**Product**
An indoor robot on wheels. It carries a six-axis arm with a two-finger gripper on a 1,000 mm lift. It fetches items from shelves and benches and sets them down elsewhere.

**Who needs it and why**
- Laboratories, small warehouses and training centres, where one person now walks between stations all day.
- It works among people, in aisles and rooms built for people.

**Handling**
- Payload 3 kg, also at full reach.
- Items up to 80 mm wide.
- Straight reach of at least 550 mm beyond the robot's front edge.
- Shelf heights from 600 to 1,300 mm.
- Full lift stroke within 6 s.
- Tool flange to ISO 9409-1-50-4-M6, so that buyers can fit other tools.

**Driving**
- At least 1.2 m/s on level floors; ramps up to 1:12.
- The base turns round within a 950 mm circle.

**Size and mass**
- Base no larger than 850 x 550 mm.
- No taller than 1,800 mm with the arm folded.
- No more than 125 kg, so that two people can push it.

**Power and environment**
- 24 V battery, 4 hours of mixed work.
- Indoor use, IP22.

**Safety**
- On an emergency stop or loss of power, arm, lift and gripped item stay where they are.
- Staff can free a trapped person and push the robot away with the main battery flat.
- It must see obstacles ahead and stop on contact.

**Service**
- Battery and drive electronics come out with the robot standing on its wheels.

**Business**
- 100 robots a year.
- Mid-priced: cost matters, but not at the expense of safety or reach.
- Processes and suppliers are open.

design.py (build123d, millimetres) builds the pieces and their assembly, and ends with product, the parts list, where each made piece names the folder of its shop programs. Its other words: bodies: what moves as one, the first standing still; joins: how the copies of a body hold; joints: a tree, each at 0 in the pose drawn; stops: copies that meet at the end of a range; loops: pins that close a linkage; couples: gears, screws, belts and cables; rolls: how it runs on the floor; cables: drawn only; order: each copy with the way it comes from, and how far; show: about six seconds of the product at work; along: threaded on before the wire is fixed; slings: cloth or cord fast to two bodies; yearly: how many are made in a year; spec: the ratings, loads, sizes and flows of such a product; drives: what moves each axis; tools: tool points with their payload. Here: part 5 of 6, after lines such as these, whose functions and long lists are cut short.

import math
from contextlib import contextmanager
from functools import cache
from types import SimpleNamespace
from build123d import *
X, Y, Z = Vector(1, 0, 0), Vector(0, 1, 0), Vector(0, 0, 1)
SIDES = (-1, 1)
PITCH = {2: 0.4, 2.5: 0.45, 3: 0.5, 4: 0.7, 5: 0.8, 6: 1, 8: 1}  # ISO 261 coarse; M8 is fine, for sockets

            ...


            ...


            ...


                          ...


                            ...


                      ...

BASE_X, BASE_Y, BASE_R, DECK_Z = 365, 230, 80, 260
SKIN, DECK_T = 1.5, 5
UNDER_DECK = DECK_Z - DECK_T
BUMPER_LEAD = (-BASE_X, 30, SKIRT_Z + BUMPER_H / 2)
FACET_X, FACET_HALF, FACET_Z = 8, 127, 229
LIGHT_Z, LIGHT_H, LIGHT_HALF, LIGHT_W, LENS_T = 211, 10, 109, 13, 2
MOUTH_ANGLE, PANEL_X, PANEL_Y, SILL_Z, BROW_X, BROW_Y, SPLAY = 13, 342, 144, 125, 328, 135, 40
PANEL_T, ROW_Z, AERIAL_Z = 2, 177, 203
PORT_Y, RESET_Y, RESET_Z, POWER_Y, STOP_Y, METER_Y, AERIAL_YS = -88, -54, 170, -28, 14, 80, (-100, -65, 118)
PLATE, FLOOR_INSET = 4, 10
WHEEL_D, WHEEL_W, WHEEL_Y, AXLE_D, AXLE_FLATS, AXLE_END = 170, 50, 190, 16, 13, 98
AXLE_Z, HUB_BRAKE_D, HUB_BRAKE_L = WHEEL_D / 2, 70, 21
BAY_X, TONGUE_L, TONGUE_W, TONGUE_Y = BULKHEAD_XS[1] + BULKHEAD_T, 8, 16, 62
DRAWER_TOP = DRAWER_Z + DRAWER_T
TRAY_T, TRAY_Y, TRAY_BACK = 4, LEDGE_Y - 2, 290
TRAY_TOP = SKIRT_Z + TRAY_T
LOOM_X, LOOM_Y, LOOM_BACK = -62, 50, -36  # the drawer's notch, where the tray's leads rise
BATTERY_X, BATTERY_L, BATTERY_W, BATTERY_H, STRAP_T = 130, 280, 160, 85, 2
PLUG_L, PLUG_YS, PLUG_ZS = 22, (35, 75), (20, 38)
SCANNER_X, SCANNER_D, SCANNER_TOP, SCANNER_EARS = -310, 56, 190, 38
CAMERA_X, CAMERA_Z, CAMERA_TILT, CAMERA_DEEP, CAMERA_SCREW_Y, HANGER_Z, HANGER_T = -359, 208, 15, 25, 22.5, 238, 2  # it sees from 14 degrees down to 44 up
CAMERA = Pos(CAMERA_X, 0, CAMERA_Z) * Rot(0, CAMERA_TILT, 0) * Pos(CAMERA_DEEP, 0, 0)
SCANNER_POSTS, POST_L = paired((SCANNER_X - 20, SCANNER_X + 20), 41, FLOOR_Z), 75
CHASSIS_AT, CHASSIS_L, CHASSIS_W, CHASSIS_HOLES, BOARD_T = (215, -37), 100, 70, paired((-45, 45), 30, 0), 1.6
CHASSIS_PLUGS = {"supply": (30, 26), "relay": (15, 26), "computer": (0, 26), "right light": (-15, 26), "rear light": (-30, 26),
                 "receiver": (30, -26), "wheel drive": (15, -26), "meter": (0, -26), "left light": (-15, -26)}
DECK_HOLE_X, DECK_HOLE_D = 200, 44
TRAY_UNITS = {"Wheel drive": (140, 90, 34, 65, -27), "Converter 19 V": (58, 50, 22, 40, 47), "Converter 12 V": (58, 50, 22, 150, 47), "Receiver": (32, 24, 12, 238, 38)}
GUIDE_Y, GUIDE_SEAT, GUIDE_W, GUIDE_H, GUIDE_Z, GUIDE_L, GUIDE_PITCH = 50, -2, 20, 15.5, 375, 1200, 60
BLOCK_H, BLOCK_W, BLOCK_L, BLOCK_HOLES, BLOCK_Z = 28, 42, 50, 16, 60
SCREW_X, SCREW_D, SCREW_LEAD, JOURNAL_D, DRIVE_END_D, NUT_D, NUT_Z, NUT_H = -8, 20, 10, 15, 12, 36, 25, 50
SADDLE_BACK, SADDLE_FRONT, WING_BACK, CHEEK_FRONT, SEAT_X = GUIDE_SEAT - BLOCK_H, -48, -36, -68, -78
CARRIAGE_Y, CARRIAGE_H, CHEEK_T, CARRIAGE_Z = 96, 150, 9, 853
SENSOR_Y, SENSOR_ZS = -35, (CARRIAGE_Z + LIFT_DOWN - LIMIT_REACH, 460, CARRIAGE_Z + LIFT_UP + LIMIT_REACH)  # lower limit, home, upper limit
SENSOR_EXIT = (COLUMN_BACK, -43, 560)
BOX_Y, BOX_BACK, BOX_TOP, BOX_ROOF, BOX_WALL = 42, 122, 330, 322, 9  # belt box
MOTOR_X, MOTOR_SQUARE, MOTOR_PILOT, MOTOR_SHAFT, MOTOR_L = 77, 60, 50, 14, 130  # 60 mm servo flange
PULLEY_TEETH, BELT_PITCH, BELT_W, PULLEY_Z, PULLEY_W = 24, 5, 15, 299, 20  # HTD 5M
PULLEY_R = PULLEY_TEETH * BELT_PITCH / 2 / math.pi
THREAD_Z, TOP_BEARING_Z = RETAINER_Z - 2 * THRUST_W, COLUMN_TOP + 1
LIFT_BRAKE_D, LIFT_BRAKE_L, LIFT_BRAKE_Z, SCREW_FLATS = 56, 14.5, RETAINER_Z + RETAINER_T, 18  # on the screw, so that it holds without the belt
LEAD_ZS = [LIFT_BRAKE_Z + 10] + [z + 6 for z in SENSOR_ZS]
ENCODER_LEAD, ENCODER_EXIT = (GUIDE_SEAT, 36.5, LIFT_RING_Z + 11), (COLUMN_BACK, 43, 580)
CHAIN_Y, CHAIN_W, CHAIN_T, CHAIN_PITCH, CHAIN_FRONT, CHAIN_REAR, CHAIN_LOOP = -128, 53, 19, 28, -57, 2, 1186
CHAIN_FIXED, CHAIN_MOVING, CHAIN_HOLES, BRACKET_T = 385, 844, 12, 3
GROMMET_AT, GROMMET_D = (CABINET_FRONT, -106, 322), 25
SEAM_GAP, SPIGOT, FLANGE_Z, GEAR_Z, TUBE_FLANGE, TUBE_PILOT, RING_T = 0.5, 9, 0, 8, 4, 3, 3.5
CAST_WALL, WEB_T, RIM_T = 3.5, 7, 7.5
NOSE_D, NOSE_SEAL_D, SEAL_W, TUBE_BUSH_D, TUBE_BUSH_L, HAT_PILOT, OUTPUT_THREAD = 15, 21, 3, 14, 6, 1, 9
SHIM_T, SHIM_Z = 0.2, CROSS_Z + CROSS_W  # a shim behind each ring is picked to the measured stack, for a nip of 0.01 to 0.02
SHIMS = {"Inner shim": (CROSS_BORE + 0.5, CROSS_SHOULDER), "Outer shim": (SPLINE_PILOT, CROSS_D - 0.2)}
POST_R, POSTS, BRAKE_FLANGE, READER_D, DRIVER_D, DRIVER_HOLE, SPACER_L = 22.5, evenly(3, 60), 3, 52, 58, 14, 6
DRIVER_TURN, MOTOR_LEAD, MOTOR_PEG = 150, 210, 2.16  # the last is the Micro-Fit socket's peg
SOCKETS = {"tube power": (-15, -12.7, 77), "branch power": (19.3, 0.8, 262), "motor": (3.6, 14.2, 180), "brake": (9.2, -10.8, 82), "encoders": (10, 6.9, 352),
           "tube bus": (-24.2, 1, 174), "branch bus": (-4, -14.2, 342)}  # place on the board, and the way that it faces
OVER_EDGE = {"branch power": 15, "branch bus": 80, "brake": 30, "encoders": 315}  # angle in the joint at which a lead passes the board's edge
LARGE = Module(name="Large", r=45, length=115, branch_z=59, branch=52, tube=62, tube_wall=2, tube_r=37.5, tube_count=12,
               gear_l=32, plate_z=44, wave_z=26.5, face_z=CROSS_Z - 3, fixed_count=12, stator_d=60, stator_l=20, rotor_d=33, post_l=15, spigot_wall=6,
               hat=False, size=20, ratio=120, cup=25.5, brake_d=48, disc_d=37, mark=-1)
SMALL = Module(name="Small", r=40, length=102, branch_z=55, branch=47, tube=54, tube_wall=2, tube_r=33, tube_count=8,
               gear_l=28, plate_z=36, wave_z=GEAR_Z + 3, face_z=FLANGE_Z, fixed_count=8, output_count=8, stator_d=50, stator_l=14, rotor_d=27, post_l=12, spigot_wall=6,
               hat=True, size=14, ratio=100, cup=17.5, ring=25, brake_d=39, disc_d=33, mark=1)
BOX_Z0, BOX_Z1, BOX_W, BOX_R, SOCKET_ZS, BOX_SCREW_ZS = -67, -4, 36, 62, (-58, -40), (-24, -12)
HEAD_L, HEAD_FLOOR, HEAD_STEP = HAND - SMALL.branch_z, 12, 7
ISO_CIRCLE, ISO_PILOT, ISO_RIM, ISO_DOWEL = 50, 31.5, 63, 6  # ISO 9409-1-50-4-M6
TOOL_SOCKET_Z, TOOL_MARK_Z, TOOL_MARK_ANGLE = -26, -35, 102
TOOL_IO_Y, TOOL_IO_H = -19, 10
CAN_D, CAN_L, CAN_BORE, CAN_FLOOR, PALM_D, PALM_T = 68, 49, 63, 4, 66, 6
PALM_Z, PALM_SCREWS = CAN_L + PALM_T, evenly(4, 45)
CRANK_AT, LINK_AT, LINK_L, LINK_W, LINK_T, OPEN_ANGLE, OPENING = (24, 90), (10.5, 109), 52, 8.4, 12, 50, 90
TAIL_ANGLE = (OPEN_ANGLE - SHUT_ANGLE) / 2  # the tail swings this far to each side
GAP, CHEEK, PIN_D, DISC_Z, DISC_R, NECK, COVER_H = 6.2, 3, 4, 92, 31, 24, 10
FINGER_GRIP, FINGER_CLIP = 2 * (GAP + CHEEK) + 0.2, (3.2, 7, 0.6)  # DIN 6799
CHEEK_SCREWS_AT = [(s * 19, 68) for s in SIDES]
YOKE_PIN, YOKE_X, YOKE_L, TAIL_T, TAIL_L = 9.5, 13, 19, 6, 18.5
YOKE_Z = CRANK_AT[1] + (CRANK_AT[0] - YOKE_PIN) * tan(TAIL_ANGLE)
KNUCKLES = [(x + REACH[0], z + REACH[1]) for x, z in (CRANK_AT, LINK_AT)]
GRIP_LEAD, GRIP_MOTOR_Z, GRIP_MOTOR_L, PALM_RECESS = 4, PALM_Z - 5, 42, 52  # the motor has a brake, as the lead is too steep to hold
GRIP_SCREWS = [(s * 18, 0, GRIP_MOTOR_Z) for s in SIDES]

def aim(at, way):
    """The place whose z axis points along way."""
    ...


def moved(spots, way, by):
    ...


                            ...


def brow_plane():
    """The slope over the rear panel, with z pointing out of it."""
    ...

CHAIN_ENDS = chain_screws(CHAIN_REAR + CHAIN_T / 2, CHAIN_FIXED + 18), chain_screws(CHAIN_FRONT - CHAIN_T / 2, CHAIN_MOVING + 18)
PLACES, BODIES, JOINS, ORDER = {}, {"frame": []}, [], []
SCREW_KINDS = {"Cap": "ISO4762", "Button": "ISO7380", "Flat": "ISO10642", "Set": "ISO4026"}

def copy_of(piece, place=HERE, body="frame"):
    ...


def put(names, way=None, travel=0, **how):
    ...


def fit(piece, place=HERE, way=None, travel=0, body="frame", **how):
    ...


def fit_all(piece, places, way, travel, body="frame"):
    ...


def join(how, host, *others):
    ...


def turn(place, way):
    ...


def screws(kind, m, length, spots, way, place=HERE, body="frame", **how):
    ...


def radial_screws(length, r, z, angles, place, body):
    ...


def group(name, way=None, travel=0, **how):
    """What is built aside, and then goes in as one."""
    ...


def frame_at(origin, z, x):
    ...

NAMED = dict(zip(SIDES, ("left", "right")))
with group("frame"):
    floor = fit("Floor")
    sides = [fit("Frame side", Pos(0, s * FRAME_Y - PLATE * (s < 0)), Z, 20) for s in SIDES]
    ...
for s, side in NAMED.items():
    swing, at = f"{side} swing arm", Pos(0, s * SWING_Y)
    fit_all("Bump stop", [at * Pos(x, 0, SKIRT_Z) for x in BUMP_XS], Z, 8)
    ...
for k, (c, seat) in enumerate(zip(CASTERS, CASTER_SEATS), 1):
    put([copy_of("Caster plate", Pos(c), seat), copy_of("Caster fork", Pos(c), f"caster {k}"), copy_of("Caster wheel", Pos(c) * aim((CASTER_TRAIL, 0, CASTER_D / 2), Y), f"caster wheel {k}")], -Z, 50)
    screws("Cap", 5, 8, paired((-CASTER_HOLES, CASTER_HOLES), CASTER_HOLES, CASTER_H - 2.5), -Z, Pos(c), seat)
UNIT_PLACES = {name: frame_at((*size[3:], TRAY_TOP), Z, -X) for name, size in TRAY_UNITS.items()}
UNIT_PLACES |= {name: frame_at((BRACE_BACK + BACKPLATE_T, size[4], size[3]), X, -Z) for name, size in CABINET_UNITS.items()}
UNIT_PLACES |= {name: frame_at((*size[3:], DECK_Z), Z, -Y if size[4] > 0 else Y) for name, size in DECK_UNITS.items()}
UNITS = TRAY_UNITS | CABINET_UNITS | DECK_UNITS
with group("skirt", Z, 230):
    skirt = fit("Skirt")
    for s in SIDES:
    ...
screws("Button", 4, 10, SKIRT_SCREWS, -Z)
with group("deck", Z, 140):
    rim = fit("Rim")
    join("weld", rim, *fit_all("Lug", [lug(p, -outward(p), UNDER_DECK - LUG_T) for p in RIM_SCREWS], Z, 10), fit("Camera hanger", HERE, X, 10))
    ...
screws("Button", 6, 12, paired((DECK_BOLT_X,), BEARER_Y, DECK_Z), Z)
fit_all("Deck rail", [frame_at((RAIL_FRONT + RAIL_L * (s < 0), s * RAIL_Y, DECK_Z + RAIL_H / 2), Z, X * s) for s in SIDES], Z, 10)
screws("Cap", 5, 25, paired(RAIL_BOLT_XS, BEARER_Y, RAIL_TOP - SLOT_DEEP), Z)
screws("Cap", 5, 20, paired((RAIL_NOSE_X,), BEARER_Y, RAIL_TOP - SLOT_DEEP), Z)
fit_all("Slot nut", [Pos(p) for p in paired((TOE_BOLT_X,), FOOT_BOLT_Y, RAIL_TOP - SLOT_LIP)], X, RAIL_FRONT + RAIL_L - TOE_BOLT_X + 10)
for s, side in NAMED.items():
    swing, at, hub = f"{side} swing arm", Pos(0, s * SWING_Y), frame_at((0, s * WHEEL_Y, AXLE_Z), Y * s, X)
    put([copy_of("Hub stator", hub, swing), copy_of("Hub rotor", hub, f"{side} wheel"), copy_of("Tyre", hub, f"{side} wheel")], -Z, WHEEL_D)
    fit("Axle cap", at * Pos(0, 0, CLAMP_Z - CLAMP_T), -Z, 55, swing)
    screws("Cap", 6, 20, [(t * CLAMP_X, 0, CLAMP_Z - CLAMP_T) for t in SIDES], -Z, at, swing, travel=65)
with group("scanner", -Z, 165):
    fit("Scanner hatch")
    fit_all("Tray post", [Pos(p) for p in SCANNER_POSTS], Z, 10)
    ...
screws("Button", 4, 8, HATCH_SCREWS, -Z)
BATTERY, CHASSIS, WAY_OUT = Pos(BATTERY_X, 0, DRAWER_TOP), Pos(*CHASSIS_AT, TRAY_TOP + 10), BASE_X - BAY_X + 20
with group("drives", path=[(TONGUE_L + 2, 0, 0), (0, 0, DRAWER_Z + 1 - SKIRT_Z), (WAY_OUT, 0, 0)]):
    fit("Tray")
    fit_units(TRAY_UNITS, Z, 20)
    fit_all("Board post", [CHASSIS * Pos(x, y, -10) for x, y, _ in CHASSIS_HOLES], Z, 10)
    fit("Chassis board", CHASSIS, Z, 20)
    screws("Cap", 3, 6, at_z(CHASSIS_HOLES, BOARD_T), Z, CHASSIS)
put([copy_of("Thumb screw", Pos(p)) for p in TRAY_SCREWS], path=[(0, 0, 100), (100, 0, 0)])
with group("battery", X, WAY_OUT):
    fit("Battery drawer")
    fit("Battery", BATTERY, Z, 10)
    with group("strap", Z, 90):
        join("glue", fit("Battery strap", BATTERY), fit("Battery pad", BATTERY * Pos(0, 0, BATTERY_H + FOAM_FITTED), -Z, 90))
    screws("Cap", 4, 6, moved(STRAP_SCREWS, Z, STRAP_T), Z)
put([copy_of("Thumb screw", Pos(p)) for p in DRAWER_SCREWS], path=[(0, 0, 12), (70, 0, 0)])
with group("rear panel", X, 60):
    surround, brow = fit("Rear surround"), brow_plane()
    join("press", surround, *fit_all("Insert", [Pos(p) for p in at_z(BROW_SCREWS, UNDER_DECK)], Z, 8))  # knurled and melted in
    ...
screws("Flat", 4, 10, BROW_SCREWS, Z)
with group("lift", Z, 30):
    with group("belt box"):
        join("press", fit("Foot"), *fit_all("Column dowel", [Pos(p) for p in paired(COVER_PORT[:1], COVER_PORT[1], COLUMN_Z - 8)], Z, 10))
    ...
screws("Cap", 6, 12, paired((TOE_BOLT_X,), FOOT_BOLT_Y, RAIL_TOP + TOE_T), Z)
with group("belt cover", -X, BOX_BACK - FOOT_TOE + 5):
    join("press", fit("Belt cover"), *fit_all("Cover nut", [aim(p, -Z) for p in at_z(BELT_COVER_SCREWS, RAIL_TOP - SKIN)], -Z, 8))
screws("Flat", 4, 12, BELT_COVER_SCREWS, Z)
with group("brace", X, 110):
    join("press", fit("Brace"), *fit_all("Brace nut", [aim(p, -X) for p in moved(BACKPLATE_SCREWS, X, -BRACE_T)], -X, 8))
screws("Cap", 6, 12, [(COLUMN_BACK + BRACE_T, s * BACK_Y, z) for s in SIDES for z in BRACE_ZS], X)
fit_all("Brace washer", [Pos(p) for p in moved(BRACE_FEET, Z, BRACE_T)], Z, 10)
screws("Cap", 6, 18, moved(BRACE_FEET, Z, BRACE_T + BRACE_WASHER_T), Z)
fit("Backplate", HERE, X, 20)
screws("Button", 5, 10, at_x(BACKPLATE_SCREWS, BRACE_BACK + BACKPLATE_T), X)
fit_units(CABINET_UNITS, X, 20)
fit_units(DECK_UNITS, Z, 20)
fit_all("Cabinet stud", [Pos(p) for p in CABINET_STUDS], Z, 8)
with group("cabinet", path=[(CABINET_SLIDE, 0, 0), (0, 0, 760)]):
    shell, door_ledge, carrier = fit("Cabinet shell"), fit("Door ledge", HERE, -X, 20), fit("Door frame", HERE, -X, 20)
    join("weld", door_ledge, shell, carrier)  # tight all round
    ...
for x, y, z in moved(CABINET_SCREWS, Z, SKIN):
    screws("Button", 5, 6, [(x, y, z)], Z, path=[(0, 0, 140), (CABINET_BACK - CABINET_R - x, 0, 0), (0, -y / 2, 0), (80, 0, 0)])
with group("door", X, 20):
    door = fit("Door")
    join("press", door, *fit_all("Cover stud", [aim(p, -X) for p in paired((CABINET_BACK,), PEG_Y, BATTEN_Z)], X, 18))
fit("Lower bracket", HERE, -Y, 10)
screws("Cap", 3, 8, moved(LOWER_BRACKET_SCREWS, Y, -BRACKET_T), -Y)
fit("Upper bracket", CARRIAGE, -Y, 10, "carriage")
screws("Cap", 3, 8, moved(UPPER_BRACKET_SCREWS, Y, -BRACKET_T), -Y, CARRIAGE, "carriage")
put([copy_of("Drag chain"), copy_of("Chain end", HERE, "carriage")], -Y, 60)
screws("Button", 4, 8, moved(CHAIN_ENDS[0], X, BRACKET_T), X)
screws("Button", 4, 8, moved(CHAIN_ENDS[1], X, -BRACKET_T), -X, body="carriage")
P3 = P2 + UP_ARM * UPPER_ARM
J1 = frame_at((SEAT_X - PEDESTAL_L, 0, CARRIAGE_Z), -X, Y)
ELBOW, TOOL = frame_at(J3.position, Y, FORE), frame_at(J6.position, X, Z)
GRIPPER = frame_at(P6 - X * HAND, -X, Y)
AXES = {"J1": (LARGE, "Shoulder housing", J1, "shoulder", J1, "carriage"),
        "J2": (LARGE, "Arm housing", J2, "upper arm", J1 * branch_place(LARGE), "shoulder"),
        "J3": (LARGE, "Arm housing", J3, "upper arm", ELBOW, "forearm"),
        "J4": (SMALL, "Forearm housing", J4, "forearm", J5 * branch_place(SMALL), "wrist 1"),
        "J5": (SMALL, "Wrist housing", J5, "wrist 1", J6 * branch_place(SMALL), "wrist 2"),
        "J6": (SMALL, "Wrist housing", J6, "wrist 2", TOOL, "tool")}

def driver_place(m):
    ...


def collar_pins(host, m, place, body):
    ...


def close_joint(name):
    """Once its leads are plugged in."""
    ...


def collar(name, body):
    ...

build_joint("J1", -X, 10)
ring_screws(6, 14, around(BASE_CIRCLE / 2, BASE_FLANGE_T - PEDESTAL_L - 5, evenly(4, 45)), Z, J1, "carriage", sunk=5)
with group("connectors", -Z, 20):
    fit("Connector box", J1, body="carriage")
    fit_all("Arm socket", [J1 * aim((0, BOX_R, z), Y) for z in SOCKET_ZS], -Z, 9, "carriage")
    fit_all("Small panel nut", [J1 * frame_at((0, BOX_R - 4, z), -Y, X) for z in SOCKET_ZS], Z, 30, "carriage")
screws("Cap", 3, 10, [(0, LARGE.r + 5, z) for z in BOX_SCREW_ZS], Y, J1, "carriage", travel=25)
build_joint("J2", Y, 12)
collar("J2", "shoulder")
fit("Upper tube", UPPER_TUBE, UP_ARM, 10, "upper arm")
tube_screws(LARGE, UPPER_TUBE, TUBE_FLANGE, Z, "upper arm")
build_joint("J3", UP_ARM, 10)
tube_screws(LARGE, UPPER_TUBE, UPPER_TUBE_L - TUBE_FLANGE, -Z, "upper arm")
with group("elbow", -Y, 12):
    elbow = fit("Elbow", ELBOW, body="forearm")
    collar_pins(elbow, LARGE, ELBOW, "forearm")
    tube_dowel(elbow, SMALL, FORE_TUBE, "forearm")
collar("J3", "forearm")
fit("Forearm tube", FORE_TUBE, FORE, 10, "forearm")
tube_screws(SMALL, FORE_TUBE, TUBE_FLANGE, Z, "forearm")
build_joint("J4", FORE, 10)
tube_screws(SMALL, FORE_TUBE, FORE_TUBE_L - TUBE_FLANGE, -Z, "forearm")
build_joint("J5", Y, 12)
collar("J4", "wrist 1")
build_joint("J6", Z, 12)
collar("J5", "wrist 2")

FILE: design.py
with group("tool head", -X, 12):
    head = fit("Tool head", TOOL, body="tool")
    collar_pins(head, SMALL, TOOL, "tool")
    join("glue", head, fit("Tool module", TOOL * Pos(0, TOOL_IO_Y, HEAD_FLOOR - HEAD_L), X, 40, "tool"))
collar("J6", "tool")
for way in (X, Y):
    fit("Tool socket", TOOL * aim(way * SMALL.r + Z * TOOL_SOCKET_Z, way), turn(TOOL, way), 10, "tool")
for name in AXES:
    close_joint(name)

# Gripper
CAN = frame_at(GRIPPER.position, -X, Z)
join("press", head, fit("Tool dowel", CAN * Pos(ISO_CIRCLE / 2, 0, -7), -X, 10, "tool"))
fit("Gripper body", CAN, -X, 10, "tool")
screws("Cap", 6, 12, around(ISO_CIRCLE / 2, CAN_FLOOR, evenly(4, 45)), Z, CAN, "tool")
HALVES = {side: GRIPPER * Rot(0, 0, 90 - 90 * s) for s, side in NAMED.items()}


def link_place(half, pivot):
    return half * frame_at((pivot[0], 0, pivot[1]), -Y, (cos(OPEN_ANGLE), 0, -sin(OPEN_ANGLE)))

def fit_pins(half, spots, body):
    tops = [Pos((half * Pos(x, 0, z)).position + Z * (GAP + CHEEK)) for x, z in spots]
    fit_all("Finger pin", tops, Z, 24, body)
    for top in tops:
        fit("Finger clip", top * Pos(0, 0, -FINGER_GRIP - FINGER_CLIP[2]), -X, 6, body)


with group("gripper", -X, 45):
    fit("Palm", GRIPPER, body="tool")
    put([copy_of("Grip motor", GRIPPER, "tool"), copy_of("Grip screw", GRIPPER, "grip screw")], X, 55)
    screws("Cap", 3, 8, moved(GRIP_SCREWS, Z, -2), -Z, GRIPPER, "tool")
    with group("yoke", -X, 30):
        yoke = fit("Yoke", GRIPPER * Pos(0, 0, YOKE_Z), body="yoke")
        join("glue", yoke, fit("Grip nut", GRIPPER * Pos(0, 0, YOKE_Z - YOKE_L), X, 12, "yoke"))
        join("press", yoke, *fit_all("Yoke pin", [GRIPPER * aim((s * YOKE_PIN, -LINK_T / 2, YOKE_Z), Y) for s in SIDES], Z, 14, "yoke"))
    cheeks = [fit("Cheek", half, turn(half, Y), 10, "tool") for half in HALVES.values()]
    for half in HALVES.values():
        screws("Cap", 3, 8, [(x, GAP + CHEEK, z) for x, z in CHEEK_SCREWS_AT], Y, half, "tool")
    for side, half in HALVES.items():
        fit("Crank", link_place(half, CRANK_AT), turn(half, Vector(cos(TAIL_ANGLE), 0, -sin(TAIL_ANGLE))), 8, f"{side} crank")
        fit("Finger link", link_place(half, LINK_AT), turn(half, Vector(sin(OPEN_ANGLE), 0, cos(OPEN_ANGLE))), 25, f"{side} link")
        fit_pins(half, (CRANK_AT, LINK_AT), "tool")
        finger = fit("Finger", half, -X, 30, f"{side} finger")
        fit_pins(half, KNUCKLES, f"{side} finger")
        join("glue", finger, fit("Pad", half, -turn(half, X), 5, f"{side} finger"))
    for cheek, half in zip(cheeks, HALVES.values()):
        join("glue", cheek, fit("Palm cover", half, turn(half, Y), 8, "tool"))  # transfer tape, peeled off for service
radial_screws(8, CAN_D / 2 - 0.3, CAN_L - 4, PALM_SCREWS, GRIPPER, "tool")


# ---------------------------------------------------------------- electrics
# Rails, with the section of their wires in mm2
#   battery 24 V 60 A, 10: battery, isolator and main fuse; the last two stand behind the cabinet's door. Minus goes to the bar in the fuse block
#   charging 24 V 20 A, 2.5: the charging port feeds the battery through its own charge fuse and protection board
#   drives 24 V 60 A, 10: two contactors in series, then the fused terminal block; from there, each on 4, the wheel drive (30 A), the lift drive (20 A)
#     and the arm controller (25 A). The precharge module fills the drives' capacitors through 10 ohm before the second contactor closes
#   logic 24 V 10 A, 0.75, ahead of the contactors: its own fuse, power button, both converters, chassis board (JST VH plug) and the arm controller's logic;
#     from the board, behind its 2 A fuse and on 0.25 (JST XH plugs), to stop relay, meter, receiver (5 V) and three LED bars.
#     The plugs are keyed by their ways: five for the relay, four for the receiver, three for CAN, two for meter and lights
#   release 24 V 5 A, 0.5, ahead of the contactors and the power button: its own fuse and the release unit, whose standby battery it keeps charged
#   19 V 5 A, 0.5: converter to the computer, which gives the camera 5 V; 12 V 5 A, 0.5: converter to router and scanner
#   arm 48 V 10 A, 1.3: the arm controller's step-up, from board to board by XT30 plugs (15 A, solder cups). It feeds the bridges only
#   joint 48 V 1 A, 2 x 0.13 in the bus cable (JST GH plugs, two contacts a line): from a fuse in the arm controller through two contacts of the stop relay in series.
#     It feeds the six brakes, and on each driver board the 3.3 V for controller and read head. No board joins it to the bridges' 48 V; it returns by their minus
#   tool 24 V 1.5 A, 2 x 0.13 a pole in the bus cable: from the logic rail through two more of the relay's contacts, to the module in the tool head
# Motors, brakes and encoders
#   hub motors (1.5) with encoders and brakes: wheel drive, one lead through each axle
#   lift motor (2.5) and its encoder, the screw's brake and encoder, two limit sensors and the home sensor: lift drive,
#     which closes the brake as soon as the two encoders disagree
#   J1 to J6: each motor (6 A, 8 A peak, 0.75, Micro-Fit plug), brake and read head plugs into the driver board under the joint's cap; 48 V and the bus run from
#     the arm controller through the drag chain and the hollow shafts from board to board. Controller and tool module end the CAN pair with 120 ohm.
#     Each board measures its 48 V, and closes its brake if that leaves its limits
#   grip motor with its brake, and tool sockets: the tool module; the two sockets under the pedestal: the arm controller's I/O, through the drag chain
# Stop: stop button, bumper and reset button go to the stop relay. It opens the torque-off inputs of wheel drive, lift drive and arm controller,
#   drops both contactors and the precharge, cuts the joint and tool rails, and resets only if both mirror contacts have closed. All brakes lose their
#   supply and close, whatever the controllers do and whatever a back-driven motor feeds into the 48 V. The gripper's brake keeps its grip.
# Backing off: while the reset button is held, and for 5 s at most, the relay bridges the bumper, never the stop button. It then frees only the wheel drive,
#   whose creep input allows 0.1 m/s backward.
# Release: the unit behind the cabinet's door needs neither drive power nor the main battery. While its button is held it opens what its selector names:
#   both wheel brakes, so that the robot can be pushed; the lift's brake, with the motor shorted so that the carriage moves slowly; or, by feeding
#   the joint or tool rail, one joint's brake or the gripper.
# Leads end in keyed plugs, are tied in looms, and have a service loop at the hatch, the tray, the rear panel and the motor; those through the hollow shafts
# get their plugs after threading. Plugs, ties and loops are not drawn

CABLES = []
POWER, SIGNAL, BUS, CHAIN_LEAD = "#c8401e plastic", "black rubber", "#6a3c96 plastic", "#2a2a2c plastic"


def cable(d, finish, *way):
    """way: corners, each on the body last named. They are rounded to four diameters where there is room."""
    body, corners = "frame", []
    for item in way:
        body = item if isinstance(item, str) else body
        corners += [] if isinstance(item, str) else [(body, Vector(item))]
    legs = [b - a for (_, a), (_, b) in zip(corners, corners[1:])]
    need = [0] + [4 * d * tan(a.get_angle(b) / 2) for a, b in zip(legs, legs[1:])] + [0]
    room = [min(1, leg.length / (a + b + 0.01)) for leg, a, b in zip(legs, need, need[1:])] + [1]
    ways = [leg.normalized() for leg in legs]
    through = [(*corners[0], ways[0])]
    for k, (body, at) in enumerate(corners[1:-1], 1):
        a, b, cut = ways[k - 1], ways[k], need[k] * min(room[k - 1], room[k])
        middle = [(body, at + (b - a).normalized() * cut * tan(a.get_angle(b) / 4), (a + b).normalized())] if a.get_angle(b) > 50 else []
        through += [(body, at - a * cut, a), *middle, (body, at + b * cut, b)]
    through.append((*corners[-1], ways[-1]))
    through = [[body, [round(v, 2) for v in at], [round(v, 3) for v in way]] for k, (body, at, way) in enumerate(through) if not k or (at - through[k - 1][1]).length > 1]
    CABLES.append({"d": d, "finish": finish, "through": through})


def pair(first, *way):
    """A plus and a minus wire, side by side."""
    for finish, s in zip((POWER, SIGNAL), SIDES):
        cable(1.4, finish, Vector(first) + X * s, *[Vector(spot) + Vector(s, 0, 0.8 * s) for spot in way])


def twin(d, off, *way):
    """A heavy plus and minus wire, off to each side."""
    for finish, s in zip((POWER, SIGNAL), SIDES):
        cable(d, finish, *[Vector(spot) + off * s for spot in way])


def socket(unit, y, out=16):
    """A socket in the end of a cased unit, and the corner in front of it."""
    length, _, height, *_ = UNITS[unit]
    return spots_on(UNIT_PLACES[unit], [(length / 2 + reach, y, height - 6) for reach in (0, out)])


def plug(name, z):
    x, y, top = (CHASSIS * Pos(*CHASSIS_PLUGS[name], BOARD_T)).position
    return [(x, y, top), (x, y, z)]


def riser(row, lane, start):
    """From x = start over the battery, and up through the deck grommet."""
    x, y, z = DECK_HOLE_X + 6.5 * (row - 1.5), 6.5 * (lane - 1.5), UNDER_DECK - 12 - 6.5 * row
    return [(start, y, z), (x, y, z), (x, y, DECK_Z + 14)]


def from_tray(row, lane, z):
    """Forward at z under the drawer, up through its notch, and on to the deck grommet."""
    run = riser(row, lane, LOOM_X + 6.5 * row)
    return [(LOOM_BACK + 12, run[0][1], z), (*run[0][:2], z), *run]


def to_panel(y, z):
    """The same way to the rear panel."""
    over = DRAWER_TOP + BATTERY_H + 10
    return [(LOOM_BACK + 12, y, z), (LOOM_X + 10, y, z), (LOOM_X + 10, y, over), (BATTERY_X + BATTERY_L / 2 + 15, y, over)]


def to_lower(unit, y): return socket(unit, y)[::-1]


def to_upper(unit, y, x):
    """Up behind the lower units at x."""
    end, corner = socket(unit, y, 20)
    return [(x, corner[1] / 2, 300), (x, *corner[1:]), corner, end]


def between_units(d, finish, start, end, x):
    a, b = socket(*start, 20), socket(*end, 20)
    cable(d, finish, *a, (x, *a[1][1:]), (x, *b[1][1:]), *b[::-1])


def behind(y, z, depth, x):
    """The back of a panel control, and a corner at x."""
    return [(PANEL_X + PANEL_T - depth, y, z), (x, y, z)]


# Battery and drive rails
plug_x, plug_top = BATTERY_X + (BATTERY_L + PLUG_L) / 2, DRAWER_TOP + PLUG_ZS[1]
for finish, y, row, end in ((POWER, 46, 2, socket("Isolator", -9, 22)), (SIGNAL, 62, 0, socket("Main fuse", 16, 22))):
    _, under, above = riser(row, 3, plug_x)
    cable(6, finish, (plug_x, y, plug_top), (plug_x, y, under[2]), (under[0] + 20, y, under[2]), under, (*above[:2], end[0][2]), *end[::-1])
twin(3.5, Z * 2, *behind(PORT_Y, ROW_Z, 28, 303), (plug_x + 8, -50, plug_top - 9), (plug_x, -10, plug_top - 9), (plug_x, PLUG_YS[0], plug_top - 9))
cable(6, POWER, *socket("Isolator", 2, 22), *socket("Main fuse", -2, 22)[::-1])
cable(6, POWER, *socket("Main fuse", -16, 24), (232, -20, 296), (232, 10, 302), *socket("Contactor-2", 8, 24)[::-1])
cable(6, POWER, *socket("Contactor-2", -4, 22), *socket("Contactor", 0, 22)[::-1])
cable(6, POWER, *socket("Contactor", -10, 24), (165, 43, 280), (165, 60, 280), *socket("Terminal block", -20, 20)[::-1])
cable(6, SIGNAL, *socket("Main fuse", 8, 24), (168, -30, 272), (160, 68, 272), *socket("Terminal block", -12, 22)[::-1])
twin(2, X * 1.5, *socket("Precharge module", 8, 20), (232, 40, 284), *socket("Contactor", 12, 14)[::-1])
twin(4, X * 2.2, *socket("Terminal block", 0, 40), (152, 0, 278), *socket("Lift drive", 22, 40)[::-1])
a, b = socket("Terminal block", 19, 20), socket("Arm controller", 70, 20)
twin(4, Y * 2.2, a[0], (*a[1][:2], 313), (236, a[1][1], 313), (236, *b[1][1:]), *b[::-1])
for finish, row, lane, port, y in ((POWER, 0, 0, 6, -17), (SIGNAL, 1, 1, 11, -24)):
    end = socket("Wheel drive", y)[0]
    cable(4, finish, end, *from_tray(row, lane, end[2]), (174, 40, 280), *socket("Terminal block", port, 30)[::-1])
for s, y in zip(SIDES, (-50, 8)):
    cable(8, SIGNAL, f"{NAMED[s]} swing arm", (0, s * WHEEL_Y, AXLE_Z), (0, s * (AXLE_END - 12), AXLE_Z), "frame", (2, y, AXLE_Z + 12), (2, y, TRAY_TOP + TRAY_UNITS["Wheel drive"][2]))

# Logic rail and converters
cable(4, POWER, *socket("Main fuse", -9, 30), *riser(3, 0, 275)[::-1], *behind(POWER_Y + 4, ROW_Z, 34, 295)[::-1])
cable(4, POWER, *behind(POWER_Y - 4, ROW_Z, 34, 295), *to_panel(-36, 108)[::-1], (-14, 28, 100), *socket("Converter 19 V", 19, 25)[::-1])
cable(4, POWER, *socket("Converter 19 V", -18, 22), (-11, 65, 72), (99, 65, 72), *socket("Converter 12 V", -18, 22)[::-1])
cable(3, POWER, *socket("Converter 12 V", 20), (105, 27, 82), (200, 10, 82), *plug("supply", 82)[::-1])
cable(3, POWER, *socket("Converter 12 V", -12, 22), (99, 59, 108), *from_tray(3, 3, 108), *to_upper("Arm controller", 55, 244))
cable(3, POWER, *socket("Converter 19 V", 0, 25), *from_tray(1, 2, 84), *to_upper("Computer", 45, 240))
cable(3, POWER, *socket("Converter 12 V", -6), (105, 53, 104), *from_tray(1, 3, 104), *to_upper("Router", -20, 240))
cable(3, POWER, *socket("Converter 12 V", 8), (105, 39, 103), (-215, 39, 103), (-245, 10, 125), (SCANNER_X + 28, 10, 125))

# Sensors, lights and data
cable(3, BUS, (SCANNER_X + 28, -4, 125), (-220, -4, 125), (-220, -4, 226), (BAY_X + 3, -4, 226), *riser(0, 1, LOOM_X), *to_upper("Computer", 30, 248))
cable(3, BUS, *spots_on(CAMERA, [(0, 0, 0), (12, 0, 0)]), (-235, 0, CAMERA_Z), (BAY_X + 3, 3, 226), *riser(0, 2, LOOM_X), *to_upper("Computer", 38, 256))
cable(3, BUS, *plug("computer", 104), *from_tray(1, 0, 104), *to_upper("Computer", 15, 240))
cable(2, BUS, *plug("wheel drive", 80), (-25, -63, 80), *socket("Wheel drive", 36, 20)[::-1])
cable(2, SIGNAL, *plug("receiver", 76), (208, 29, 76), *socket("Receiver", 9, 14)[::-1])
pair(*plug("meter", 114), *to_panel(-44, 114), (305, 30, 200), *behind(METER_Y - 10, ROW_Z, 18, 308)[::-1])
for s, side in NAMED.items():
    pair(*plug(f"{side} light", 117), *to_panel(s * 22, 117)[:2], (LOOM_X + 10, s * 22, 195), (-35, s * 100, 195), (FACET_X, s * 190, LIGHT_Z), (FACET_X, s * (BASE_Y - 9), LIGHT_Z))
pair(*plug("rear light", 112), *to_panel(30, 112), (305, 30, 224), brow_plane().offset(-SKIN - LENS_T - 4).from_local_coords((30, 0)))
cable(2, BUS, *behind(AERIAL_YS[0], AERIAL_Z, 14, 315), *to_panel(-28, 111)[::-1], (204, 47, 111), *socket("Receiver", -9, 18)[::-1])
for y, lane, port in ((AERIAL_YS[1], 1, 0), (AERIAL_YS[2], 2, 8)):
    cable(2, BUS, *behind(y, AERIAL_Z, 14, 316), *riser(3.8, lane, 280), *to_upper("Router", port, 250))
between_units(3, BUS, ("Computer", 56), ("Router", -28), 226)
between_units(3, BUS, ("Computer", 0), ("Arm controller", -40), 226)
between_units(3, BUS, ("Computer", -10), ("Lift drive", 10), 200)

# Stop circuit
cable(3, SIGNAL, *plug("relay", 108), *from_tray(2, 0, 108), *to_lower("Stop relay", -16))
cable(3, SIGNAL, *behind(STOP_Y, ROW_Z, 40, 288), *riser(3, 2, 275), *to_lower("Stop relay", 8))
cable(2, SIGNAL, *behind(RESET_Y, RESET_Z, 20, 305), *riser(3, 1, 280), *to_lower("Stop relay", -9))
cable(2, SIGNAL, BUMPER_LEAD, (-210, 30, BUMPER_LEAD[2]), (-210, 30, 228), (LOOM_BACK, 18, 228), *riser(2, 2, 0), *to_lower("Stop relay", 2))
cable(3, SIGNAL, *socket("Wheel drive", -6, 20), *from_tray(2, 1, 92), *to_lower("Stop relay", -3))
between_units(2, SIGNAL, ("Stop relay", -20), ("Lift drive", 30), 190)
between_units(4, SIGNAL, ("Stop relay", -12.5), ("Arm controller", 12), 232)  # torque-off, and the joint and tool rails out and back
for unit, port, end in (("Contactor", 6, 13), ("Contactor-2", -12, 16.5), ("Precharge module", -6, 20)):
    cable(2.5, SIGNAL, *socket(unit, port, 14), *to_lower("Stop relay", end))

# Brake release
cable(2.5, POWER, *socket("Main fuse", 21, 30), *to_upper("Release unit", 20, 252))
cable(3, SIGNAL, *socket("Wheel drive", 6, 20), *from_tray(-0.8, 1, 80), *to_upper("Release unit", 8, 246))
between_units(2.5, SIGNAL, ("Release unit", -6), ("Lift drive", 16), 228)
between_units(3, SIGNAL, ("Release unit", -20), ("Arm controller", 82), 215)

# Lift motor and sensors: out of the brace's window, and under the backplate
def to_lift_drive(d, start, x, port):
    end, corner = socket("Lift drive", port, 36)
    cable(d, SIGNAL, *start, (x, end[1], start[-1][2]), (x, *corner[1:]), corner, end)


for d, x, port in ((9, MOTOR_X + 5, 1), (4, MOTOR_X - 5, -9)):
    to_lift_drive(d, [(x, 0, BOX_TOP + MOTOR_L + 12), (x, 0, 530)], x, port)
for k, z in enumerate(LEAD_ZS):
    lane, y, out = SENSOR_Y - 2.5, SENSOR_EXIT[1] + 1.7 * (k - 1.5), SENSOR_EXIT[2]
    start = [(GUIDE_SEAT, lane, z)] if k else [(SCREW_X - 4, -LIFT_BRAKE_D / 2, z), (SCREW_X - 4, lane, z)]
    to_lift_drive(1.5, [*start, (15, lane, z), (15, y, out), (92 + 3 * k, y, out)], 92 + 3 * k, -16 - 4 * k)
to_lift_drive(1.5, [ENCODER_LEAD, (15, *ENCODER_LEAD[1:]), (15, *ENCODER_EXIT[1:]), (89, *ENCODER_EXIT[1:])], 89, -13)


# Arm: each lead keeps to one side, by the vector off
def at_socket(m, name, rise, reach=0):
    """Above a socket of the driver board, and reach in front of it."""
    x, y, angle = SOCKETS[name]
    return spots_on(driver_place(m), [(x + reach * cos(angle), y + reach * sin(angle), -rise)])[0]


def leaves(m, name):
    """A lead's way out of its socket: along the board from a power or motor socket, upward from the others."""
    return [at_socket(m, name, 2.6, reach) for reach in (7, 17)] if "power" in name or name == "motor" else [at_socket(m, name, rise) for rise in (4, 9)]


def over_edge(m, angle):
    """Down between the board's edge and the housing's rim."""
    top = m.driver_z + BOARD_T
    return [around(DRIVER_D / 2 + r, top + z, [angle])[0] for r, z in ((-2, 3), (2, 0.5), (2.5, -7))]


def down_tube(name, kind, off):
    """From its socket on a joint's board through the cable tube; the lead twists along the tube."""
    m, _, at, case, out, link = AXES[name]
    way = leaves(m, f"tube {kind}")
    across = turn(at, Z.cross(Vector(way[-1])).normalized())
    shift = across * math.copysign(off.length, off.dot(across))
    way += [(0, 0, max(way[-1][2], m.driver_z + 8)), (0, 0, m.driver_z - 14)]
    return [(case, Vector(p) + shift) for p in spots_on(at, way)] + [(link, (out * Pos(0, 0, m.face_z + 6)).position + off)]


def out_branch(name, kind, off):
    """From its socket over the board's edge, round the motor and through the window into the branch."""
    m, _, at, case, *_ = AXES[name]
    angle, r = OVER_EDGE[f"branch {kind}"], m.r - 7
    way = spots_on(at, leaves(m, f"branch {kind}") + over_edge(m, angle + 2 * off.dot(turn(at, Y))) + around(r, m.driver_z - 14, range(angle - 25, 0, -25)))
    return [(case, Vector(p)) for p in way] + [(case, Vector(p) + off) for p in spots_on(at, [(r, 0, m.driver_z - 18), (r, 0, m.ledge + WEB_T + 8)])]


def arm_cable(d, finish, *runs):
    cable(d, finish, *[item for run in runs for point in run for item in point])


def through_chain(port, lane):
    """From the arm controller through the drag chain, and behind the arm plate into the pedestal."""
    shift, bend, way = Vector(0, lane, lane), (CHAIN_REAR - CHAIN_FRONT) / 2, CARRIAGE_Z - 7.5
    feed = [(200, -140, 617), (200, -140, GROMMET_AT[2]), (90, -140, GROMMET_AT[2]), (60, *GROMMET_AT[1:]), (CHAIN_REAR, *GROMMET_AT[1:]), (CHAIN_REAR, -138, CHAIN_FIXED - 10)]
    feed += [(CHAIN_REAR - bend + r * cos(a), -138, CHAIN_LOOP - lane + r * sin(a)) for a in evenly(12, 15)[:6] for r in [bend / cos(15)]]
    drop = [(CHAIN_FRONT, -138, CHAIN_MOVING - 40), (SEAT_X + 7, -114, CHAIN_MOVING - 40), (SEAT_X + 7, -114, way), (SEAT_X + 7, 0, way), (SEAT_X - 25, 0, way)]
    return [("frame", p) for p in socket("Arm controller", port, 20 - lane) + [Vector(p) + shift for p in feed]] + [("carriage", Vector(p) + shift) for p in drop]


for d, finish, kind, side, lane, port in ((2, POWER, "power", 2.8, 5, -62), (2, SIGNAL, "power", 0.7, 2.8, -66), (3, BUS, "bus", -2, 0, -72)):
    arm_cable(d, CHAIN_LEAD, through_chain(port, lane), down_tube("J1", kind, Y * side)[::-1])
    off = {name: turn(AXES[name][2], Y) * side for name in AXES}
    arm_cable(d, finish, out_branch("J1", kind, off["J1"]), down_tube("J2", kind, off["J1"])[::-1])
    arm_cable(d, finish, out_branch("J2", kind, off["J2"]), out_branch("J3", kind, off["J2"])[::-1])
    arm_cable(d, finish, down_tube("J3", kind, off["J4"]), [("forearm", P3 + off["J4"])], out_branch("J4", kind, off["J4"])[::-1])
    arm_cable(d, finish, down_tube("J4", kind, off["J5"]), out_branch("J5", kind, off["J5"])[::-1])
    arm_cable(d, finish, down_tube("J5", kind, off["J6"]), out_branch("J6", kind, off["J6"])[::-1])
io_z = HEAD_FLOOR - HEAD_L + TOOL_IO_H
arm_cable(3, BUS, down_tube("J6", "bus", Y * 0.1), [("tool", p) for p in spots_on(TOOL, [(0, 0, -10), (0, TOOL_IO_Y, -16), (0, TOOL_IO_Y, io_z)])])
for way in ([(0, TOOL_IO_Y + 8, io_z - 3), (0, 0, io_z - 3), (0, 0, GRIP_MOTOR_L - GRIP_MOTOR_Z - HEAD_L)],
            [(7, TOOL_IO_Y + 8, TOOL_SOCKET_Z), (7, 0, TOOL_SOCKET_Z), (SMALL.r - 7, 0, TOOL_SOCKET_Z)],
            [(-6, TOOL_IO_Y + 8, TOOL_SOCKET_Z), (-6, 8, TOOL_SOCKET_Z), (0, 20, TOOL_SOCKET_Z), (0, SMALL.r - 7, TOOL_SOCKET_Z)]):
    cable(2, SIGNAL, "tool", *spots_on(TOOL, way))
for z, side, lane, port in zip(SOCKET_ZS, SIDES, (-5.5, -2.9), (-84, -79)):
    middle = sum(SOCKET_ZS) / 2 + 3 * side
    arm_cable(2.5, CHAIN_LEAD, through_chain(port, lane), [("carriage", p) for p in spots_on(J1, [(0, LARGE.r - 15, middle), (0, LARGE.r, middle), (0, BOX_R - 7, z)])])
for m, _, at, case, *_ in AXES.values():
    for k, (x, y, _) in enumerate(around(1, 0, evenly(3))):
        start = spots_on(Rot(0, 0, MOTOR_LEAD), [(m.lead_r + x, y, m.motor_end - 2), (m.lead_r + x, y, m.brake_z + 3)])
        pins = moved(leaves(m, "motor"), turn(driver_place(m), Y), 3 * (k - 1))
        cable(1.7, POWER, case, *spots_on(at, start + over_edge(m, MOTOR_LEAD + 4 * (k - 1))[::-1] + pins[::-1]))
    for finish, name, r, z in ((SIGNAL, "brake", m.brake_d / 2, m.reader_z - 7), (BUS, "encoders", READER_D / 2 - 4, m.reader_z + BOARD_T + 1)):
        start, edge = around(r, z, [OVER_EDGE[name]]), over_edge(m, OVER_EDGE[name])[:2]
        cable(1.5, finish, case, *spots_on(at, start + around(DRIVER_D / 2 + 2, z, [OVER_EDGE[name]]) + edge[::-1] + leaves(m, name)[::-1]))

# ---------------------------------------------------------------- pieces

PALE, BLACK, ORANGE, RED = "#c6c8cd paint", "#1c1c1e paint", "#d9501e paint", "#96222a paint"
STEEL, SHEET, PLATE_ALLOY, BAR, CAST, PROFILE = "mild steel S235", "steel DC01", "aluminium 5052-H32", "aluminium 6061-T6", "aluminium A356", "aluminium 6063-T6"
BOTH = lambda *names: [f"{m.name} {name}" for name in names for m in (LARGE, SMALL)]
MADE = [
    (STEEL, BLACK, ["Floor", "Frame side", "Bulkhead", "Rear beam", "Bearer", "Drawer ledge", "Caster bracket", "Pivot lug", "Scanner hatch"]),
    (STEEL, "zinc steel", ["Axle cap", "Caster shoe", "Retainer", "Motor plate", "Brace"]),
    (STEEL, PALE, ["Lug", "Door ledge"]),
    (PLATE_ALLOY, PALE, ["Deck"]),
    (SHEET, PALE, ["Skirt", "Shelf", "Dock cover", "Rim", "Rear panel", "Cabinet shell", "Hood", "Lid", "Door", "Door frame", "Latch batten", "Lid ledge", "Lid frame", "Camera hanger"]),
    (SHEET, BLACK, ["Left insert", "Right insert"]),
    (SHEET, "zinc steel", ["Battery strap", "Belt cover"]),
    ("steel C45", "blackened steel", ["Pivot pin", *BOTH("rotor shaft"), "Output hub", "Clamp ring", "Bearing collar"]),
    ("stainless steel 303", "stainless steel", ["Finger pin"]),
    (PLATE_ALLOY, "aluminium", ["Tray", "Battery drawer", "Scanner plate", "Backplate", "Upper bracket", "Lower bracket"]),
    (PROFILE, "aluminium", ["Deck rail", *BOTH("cable tube")]),
    (PROFILE, "#8f9296 paint", ["Column", "Front cover"]),
    (BAR, "aluminium", ["Swing arm", "Nut housing", "Yoke", "Spline carrier", *BOTH("output flange", "bearing plate", "cartridge")]),
    (BAR, PALE, ["Foot", "Top cap", "Saddle", "Arm plate", "Pedestal", "Upper tube", "Forearm tube", "Palm", "Cheek"]),
    (BAR, "polished aluminium", ["Tool head", "Gripper body"]),
    (BAR, ORANGE, BOTH("cap ring")),
    (BAR, RED, ["Crank", "Finger link", "Finger"]),
    (CAST, PALE, ["Shoulder housing", "Arm housing", "Forearm housing", "Wrist housing", "Elbow"]),
    ("PA12", PALE, ["Light housing", "Rear surround", "Connector box", "Palm cover", *BOTH("cap")]),
    ("acrylic", "#22e6ea plastic", ["Lens"]),
    ("rubber EPDM", "black rubber", ["Left trim", "Right trim", "Hood seal"]),
    ("foam", "black rubber", ["Lid gasket"]),
    ("silicone", "#cfd2d4 plastic", ["Pad"]),
    ("FR4", "green plastic", ["Driver board", "Chassis board"]),
]
PIECES = {name: {"folder": name.lower().replace(" ", "_"), "material": material, "finish": finish} for material, finish, names in MADE for name in names}


def thread(male, d, spots, way, length, pitch=0):
    return [{"male": male, "d": d, "pitch": pitch or PITCH[d], "from": tuple(spot), "to": tuple(Vector(spot) + way * length)} for spot in spots]


def buy(what, finish, material, grams, threads=None):
    """grams: of each piece of the unit, by its name."""
    for name, weight in grams.items():
        PIECES[name] = {"bought": what, "finish": finish.get(name, finish.get("")) if isinstance(finish, dict) else finish, "material": material, "grams": weight}
        if threads and name in threads:
            PIECES[name]["threads"] = threads[name]


O = [(0, 0, 0)]

for name in PLACES:
    if name.partition(" screw M")[0] in SCREW_KINDS:
        PIECES[name] = {"bought": f"{SCREW_KINDS[name.split()[0]]} {name.split()[-1]}", "finish": "zinc steel" if name.startswith("Cap") else "stainless steel"}
PIECES |= {name: {"bought": what} for name, what in {
    "Tapping screw": "TAPPING 2.9x9.5", "Cover stud": "STUD M4x16", "Thumb nut": "DIN466 M4", "Cover nut": "CLINCH M4", "Brace nut": "CLINCH M5",
    "Stud": "STUD M3x8", "Nut": "ISO4032 M3", "Insert": "INSERT M4x6", "Magnet": "MAGNET 12x6", "Saddle dowel": "ISO2338 4x16",
    "Column dowel": "ISO2338 4x16", "Collar pin": "ISO2338 4x10", "Tube dowel": "ISO2338 3x10",
    "Seat dowel": "ISO2338 6x14", "Tool dowel": "ISO2338 6x12", "Yoke pin": "ISO2338 3x12", "Pivot clip": "DIN6799 9", "Finger clip": "DIN6799 3.2", "Screw clip": "DIN6799 12",
    "Joint inner": "BEARING 6803", "Joint outer": "BEARING 6803", "Top inner": "BEARING 6002", "Top outer": "BEARING 6002",
    "Large cap seal": "ORING 71.5x1.5", "Small cap seal": "ORING 61.5x1.5"}.items()}
for name, m, length, stud, grams in (("Tray post", 4, POST_L, PLATE, 24), ("Board post", 3, 10, TRAY_T - 0.5, 2), ("Large post", 2.5, LARGE.post_l, 8, 2), ("Small post", 2.5, SMALL.post_l, 8, 2)):
    buy(f"hexagon standoff M{m} x {length}, male-female", "brass", "brass", {name: grams}, {name: thread(True, m, O, -Z, stud) + thread(False, m, [(0, 0, length)], -Z, min(2.5 * m, length - 2))})
buy("spacer sleeve 2.7 x 4.5 x 6", "brass", "brass", {"Spacer": 0.5})
buy("large washer 4.3 x 20 x 1.5", "zinc steel", "steel", {"Pulley washer": 3.5})
buy("thick washer DIN 7349 M6", "zinc steel", "steel", {"Brace washer": 4.6})
buy("flanged nylon bush 9 x 10 x 4", "white plastic", "PA6", {"Tube guard": 0.1})
buy("plain bush 12 x 14 x 6, PTFE-filled PEEK, dry running, bore D9 after pressing in", "black plastic", "PTFE", {"Tube bush": 0.4})
buy("shoulder screw M5, shoulder 6 x 2", "zinc steel", "steel", {"Cabinet stud": 3}, {"Cabinet stud": thread(True, 5, O, -Z, DECK_T)})
buy("knurled thumb screw DIN 464 M5 x 8", "zinc steel", "steel", {"Thumb screw": 15}, {"Thumb screw": thread(True, 5, O, -Z, 8)})
buy("self-adhesive V seal 8 x 5, soft EPDM", "black rubber", "rubber EPDM", {"Door seal": 22})
buy("self-adhesive lip seal 8 x 20, EPDM", "black rubber", "rubber EPDM", {"Throat seal": 36})
buy("self-adhesive foam strip 40 x 3", "black rubber", "foam", {"Battery pad": 5})
buy("flanged bronze bush 12 x 16 x 14.5", "bronze", "bronze", {"Pivot bush": 15})
buy("rubber buffer 16 x 40, M5 stud", "black rubber", "rubber", {"Buffer": 14}, {"Buffer": thread(True, 5, O, -Z, 8)})
buy("polyurethane bump stop 16 x 34, 90 Shore A, short M4 stud", "black rubber", "rubber", {"Bump stop": 10}, {"Bump stop": thread(True, 4, O, -Z, PLATE)})
buy("cylindrical knob 8 x 16, M4 stud", "black plastic", "plastic", {"Cover knob": 2}, {"Cover knob": thread(True, 4, O, -Z, 6)})
buy("rubber grommet 44", "black rubber", "rubber", {"Deck grommet": 6})
buy("rubber grommet 25", "black rubber", "rubber", {"Cabinet grommet": 2})
buy("rubber grommet 10", "black rubber", "rubber", {"Column grommet": 1})
buy("slot nut M6 for a 6 mm slot", "zinc steel", "steel", {"Slot nut": 3}, {"Slot nut": thread(False, 6, O, -Z, 3.8)})
buy("brushless hub motor 24 V 150 W, 170 mm, 4096-line encoder, power-off brake 15 Nm", {"": "aluminium", "Hub stator": "copper", "Tyre": "black rubber"}, "steel", {"Hub stator": 1850, "Hub rotor": 1200, "Tyre": 300})
PIECES["Tyre"]["material"] = "rubber"
buy("swivel castor 50 mm, 60 kg, polyurethane tread", {"": "zinc steel", "Caster wheel": "black plastic"}, "steel", {"Caster plate": 80, "Caster fork": 90, "Caster wheel": 45})
buy("lithium battery 24 V 40 Ah with protection board, charge fuse and thermistor", "#24407a plastic", "plastic", {"Battery": 7500})
for name, what, grams in (
        ("Wheel drive", "dual servo drive 24 V 2 x 15 A, CAN, with brake outputs, release, creep and torque-off inputs", 420), ("Contactor", "DC contactor 24 V 80 A with mirror contact", 180),
        ("Main fuse", "fuse block with 60 A, 10 A and 5 A fuses and a minus bar", 110), ("Isolator", "battery isolator 24 V 100 A, rotary", 120), ("Precharge module", "precharge relay 24 V with 10 ohm resistor and timer", 50),
        ("Converter 19 V", "DC converter 24 V to 19 V 5 A", 130), ("Converter 12 V", "DC converter 24 V to 12 V 5 A", 130), ("Receiver", "2.4 GHz handset receiver 5 V", 15),
        ("Arm controller", "arm controller 24 V with 48 V 10 A step-up, brake chopper, release and torque-off inputs, CAN and Ethernet", 1900), ("Computer", "fanless computer 19 V 45 W", 1000), ("Router", "wireless router 12 V 6 W", 220),
        ("Lift drive", "servo drive 24 V 20 A, 50 A peak, with second encoder input, brake output, release and torque-off inputs", 300),
        ("Release unit", "brake release unit 24 V 3 A and 48 V 0.5 A, with selector, hold-to-run button and standby battery", 750),
        ("Stop relay", "two-channel safety relay 24 V with feedback loop, six safety contacts and a timed override input", 230), ("Terminal block", "fused distribution block 24 V 60 A", 200)):
    buy(what, "#34363a paint", "aluminium", {name: grams})
buy("single-line laser scanner 12 V 3 W, 270 degrees", "#18181a plastic", "plastic", {"Scanner": 170})
buy("colour and depth camera 5 V 3 W, USB", "#18181a plastic", "aluminium", {"Camera": 72}, {"Camera": thread(False, 3, paired((0,), CAMERA_SCREW_Y, 0), -X, 6)})
buy("safety contact edge 24 V, 12 x 15, self-adhesive", "black rubber", "rubber", {"Bumper": 110})
buy("LED bar 24 V 2 W, cyan, 214 mm", "#22e6ea plastic", "plastic", {"LED bar": 10})
for name, what, finish, d, grams in (
        ("Charging port", "charging socket 24 V 20 A with cap, 22 mm", "black plastic", 22, 45), ("Power button", "latching power button 24 V 10 A, 22 mm", "#d8363c plastic", 22, 35),
        ("Stop button", "emergency stop button 24 V, two break contacts, 22 mm", "#9c2028 plastic", 22, 50), ("Reset button", "reset button 24 V, 12 mm", "stainless steel", 12, 10),
        ("Aerial", "stub aerial 2.4 GHz, 12 mm", "#d5d8dc plastic", 12, 8), ("Touch latch", "touch latch with magnet tip, 3 mm push, 10 mm throw, 12 mm", "black plastic", 12, 9)):
    buy(what, finish, "plastic", {name: grams}, {name: thread(True, d, O, -Z, 10, 1)})
buy("panel nut M22 x 1", "zinc steel", "steel", {"Large panel nut": 4}, {"Large panel nut": thread(False, 22, O, Z, 3, 1)})
buy("panel nut M12 x 1", "zinc steel", "steel", {"Small panel nut": 1}, {"Small panel nut": thread(False, 12, O, Z, 2.5, 1)})
buy("snap-in battery meter 24 V", "#1a0808 plastic", "ABS", {"Meter": 22})
buy("service socket M12 with cap", PALE, "brass", {"Arm socket": 8}, {"Arm socket": thread(True, 12, O, -Z, 7, 1)})
buy("panel socket M8 with cap, 24 V", "stainless steel", "brass", {"Tool socket": 4}, {"Tool socket": thread(True, 8, O, -Z, 7)})
buy("profile rail guide size 20, 1200 mm, two short self-lubricating blocks with wipers", {"": "steel", "Guide block": "#b4302a paint"}, "steel", {"Guide rail": 2450, "Guide block": 150},
    {"Guide block": thread(False, 5, paired((-BLOCK_H,), BLOCK_HOLES, 0), X, 8)})
buy("ball screw 20 x 10 with self-lubricating flanged nut and machined ends", "steel", "steel", {"Ball screw": 2900, "Ball nut": 380},
    {"Ball screw": thread(True, JOURNAL_D, [(0, 0, THREAD_Z)], -Z, THREAD_Z - PULLEY_Z - PULLEY_W, 1) + thread(False, 4, [(0, 0, PULLEY_Z + 0.5)], Z, 10)})
buy("angular contact bearing 7002", "steel", "steel", {"Thrust inner": 11, "Thrust outer": 20})
buy("self-locking bearing nut M15 x 1", "blackened steel", "steel", {"Lock nut": 18}, {"Lock nut": thread(False, JOURNAL_D, O, -Z, 8, 1)})
buy("servo motor 24 V 400 W 1.27 Nm with multi-turn encoder", {"": BLACK, "Lift rotor": "steel"}, "steel", {"Lift motor": 1000, "Lift rotor": 450})
buy("spring-applied brake 24 V, 1.3 Nm", "blackened steel", "steel", {"Lift brake": 150, "Lift brake disc": 10})
buy("toothed pulley HTD 5M, 24 teeth, bore 12", "aluminium", "aluminium", {"Screw pulley": 55})
buy("toothed pulley HTD 5M, 24 teeth, bore 14, without flanges", "aluminium", "aluminium", {"Motor pulley": 48}, {"Motor pulley": thread(False, 4, [(0, PULLEY_R, PULLEY_W / 2)], -Y, PULLEY_R - MOTOR_SHAFT / 2)})
buy("parallel key DIN 6885 4 x 4 x 14", "steel", "steel", {"Screw key": 1.7})
buy("parallel key DIN 6885 5 x 5 x 14", "steel", "steel", {"Motor key": 2.6})
buy("toothed belt HTD 290-5M-15", "black rubber", "rubber", {"Belt": 16})
buy("flat inductive sensor 24 V", "#d8b020 plastic", "plastic", {"Lift sensor": 4})
buy("magnetic encoder ring 48 mm, incremental, bore 20 with flats", "#3a3a3c plastic", "steel", {"Lift encoder ring": 45})
buy("magnetic encoder read head 5 V, flat, with lead", "#1e5aa0 plastic", "plastic", {"Lift encoder": 5})
buy("drag chain 15 x 45, radius 30, with end links", "black plastic", "PA6", {"Drag chain": 505, "Chain end": 15},
    {"Drag chain": thread(False, 4, CHAIN_ENDS[0], -X, 5), "Chain end": thread(False, 4, CHAIN_ENDS[1], X, 5)})
buy(f"strain wave reducer size {LARGE.size}, {LARGE.ratio}:1, cup component set, high torque", "steel", "steel", {"Large flexspline": 50, "Large circular spline": 115, "Large wave generator": 115})
buy("crossed-roller bearing 35 x 60 x 10, sealed", "steel", "steel", {"Cross inner": 40, "Cross outer": 90})
for (name, (bore, outside)), grams in zip(SHIMS.items(), (0.5, 0.8)):
    buy(f"precision shim washer {bore} x {outside} x {SHIM_T}, picked in steps of 0.01", "steel", "steel", {name: grams})
buy(f"strain wave reducer size {SMALL.size}, {SMALL.ratio}:1, hat type with slim crossed-roller bearing", "steel", "steel", {"Small flexspline": 185, "Small circular spline": 175, "Small wave generator": 40},
    {"Small circular spline": thread(False, 3, around(SMALL.output_r, GEAR_Z, SMALL.output_screws), Z, OUTPUT_THREAD)})
for m, motor, torque, hold, held in ((LARGE, (170, 45), 0.7, 0.62, (130, 8)), (SMALL, (90, 22), 0.2, 0.3, (64, 6))):
    n = m.name + " "
    buy(f"frameless motor {m.stator_d} x {m.stator_l}, 48 V, {torque} Nm", {"": "copper", n + "rotor": "steel"}, "steel", dict(zip((n + "stator", n + "rotor"), motor)))
    buy(f"spring-applied brake 48 V 5 W, {hold} Nm", "blackened steel", "steel", dict(zip((n + "brake", n + "brake disc"), held)))
    buy(f"lip seal {2 * m.land} x {2 * m.bore} x 5", "black rubber", "rubber NBR", {n + "output seal": 5})
buy("lip seal 17 x 23 x 3", "black rubber", "rubber NBR", {"Shaft seal": 1})
buy("lip seal 15 x 21 x 3", "black rubber", "rubber NBR", {"Nose seal": 1})
buy("lip seal 12 x 18 x 3", "black rubber", "rubber NBR", {"Tube seal": 1})
buy("magnetic encoder ring 30 mm, incremental, push-on hub", "#3a3a3c plastic", "steel", {"Motor ring": 7})
buy("magnetic encoder ring 26 mm, absolute, push-on hub", "#3a3a3c plastic", "steel", {"Output ring": 6})
buy("two-sided encoder read head 3.3 V, SPI", "#1e5aa0 plastic", "FR4", {"Encoder reader": 7})
buy("potted tool module 24 V 1.5 A, CAN to RS485 and I/O", "black plastic", "plastic", {"Tool module": 9})
buy("servo gear motor 24 V 8 W with power-off brake, RS485 controller, lead screw Tr5 x 4 and nut", {"": "steel", "Grip motor": BLACK, "Grip nut": "brass"}, "steel", {"Grip motor": 82, "Grip screw": 7, "Grip nut": 2.5})
PIECES["Drag chain"]["flexible"] = True

# ---------------------------------------------------------------- motion


def hinge(name, on, moves, at, axis, span=None, **more):
    return {"name": name, "type": "hinge", "on": on, "moves": moves, "at": tuple(at), "axis": tuple(axis), **({"range": list(span)} if span else {}), **more}


def spot(half, pivot):
    return tuple((half * Pos(pivot[0], 0, pivot[1])).position)


# The controller drives at full speed only with the arm folded and the lift low, speeds up by 0.5 m/s2, reverses at 0.3 m/s, and holds the tool to 2 m/s.
# After 5 s at rest it closes the brakes of J1 and J2. A jump in motor current stops wheels, lift and arm.
JOINTS, STOPS, LOOPS = [], [], []
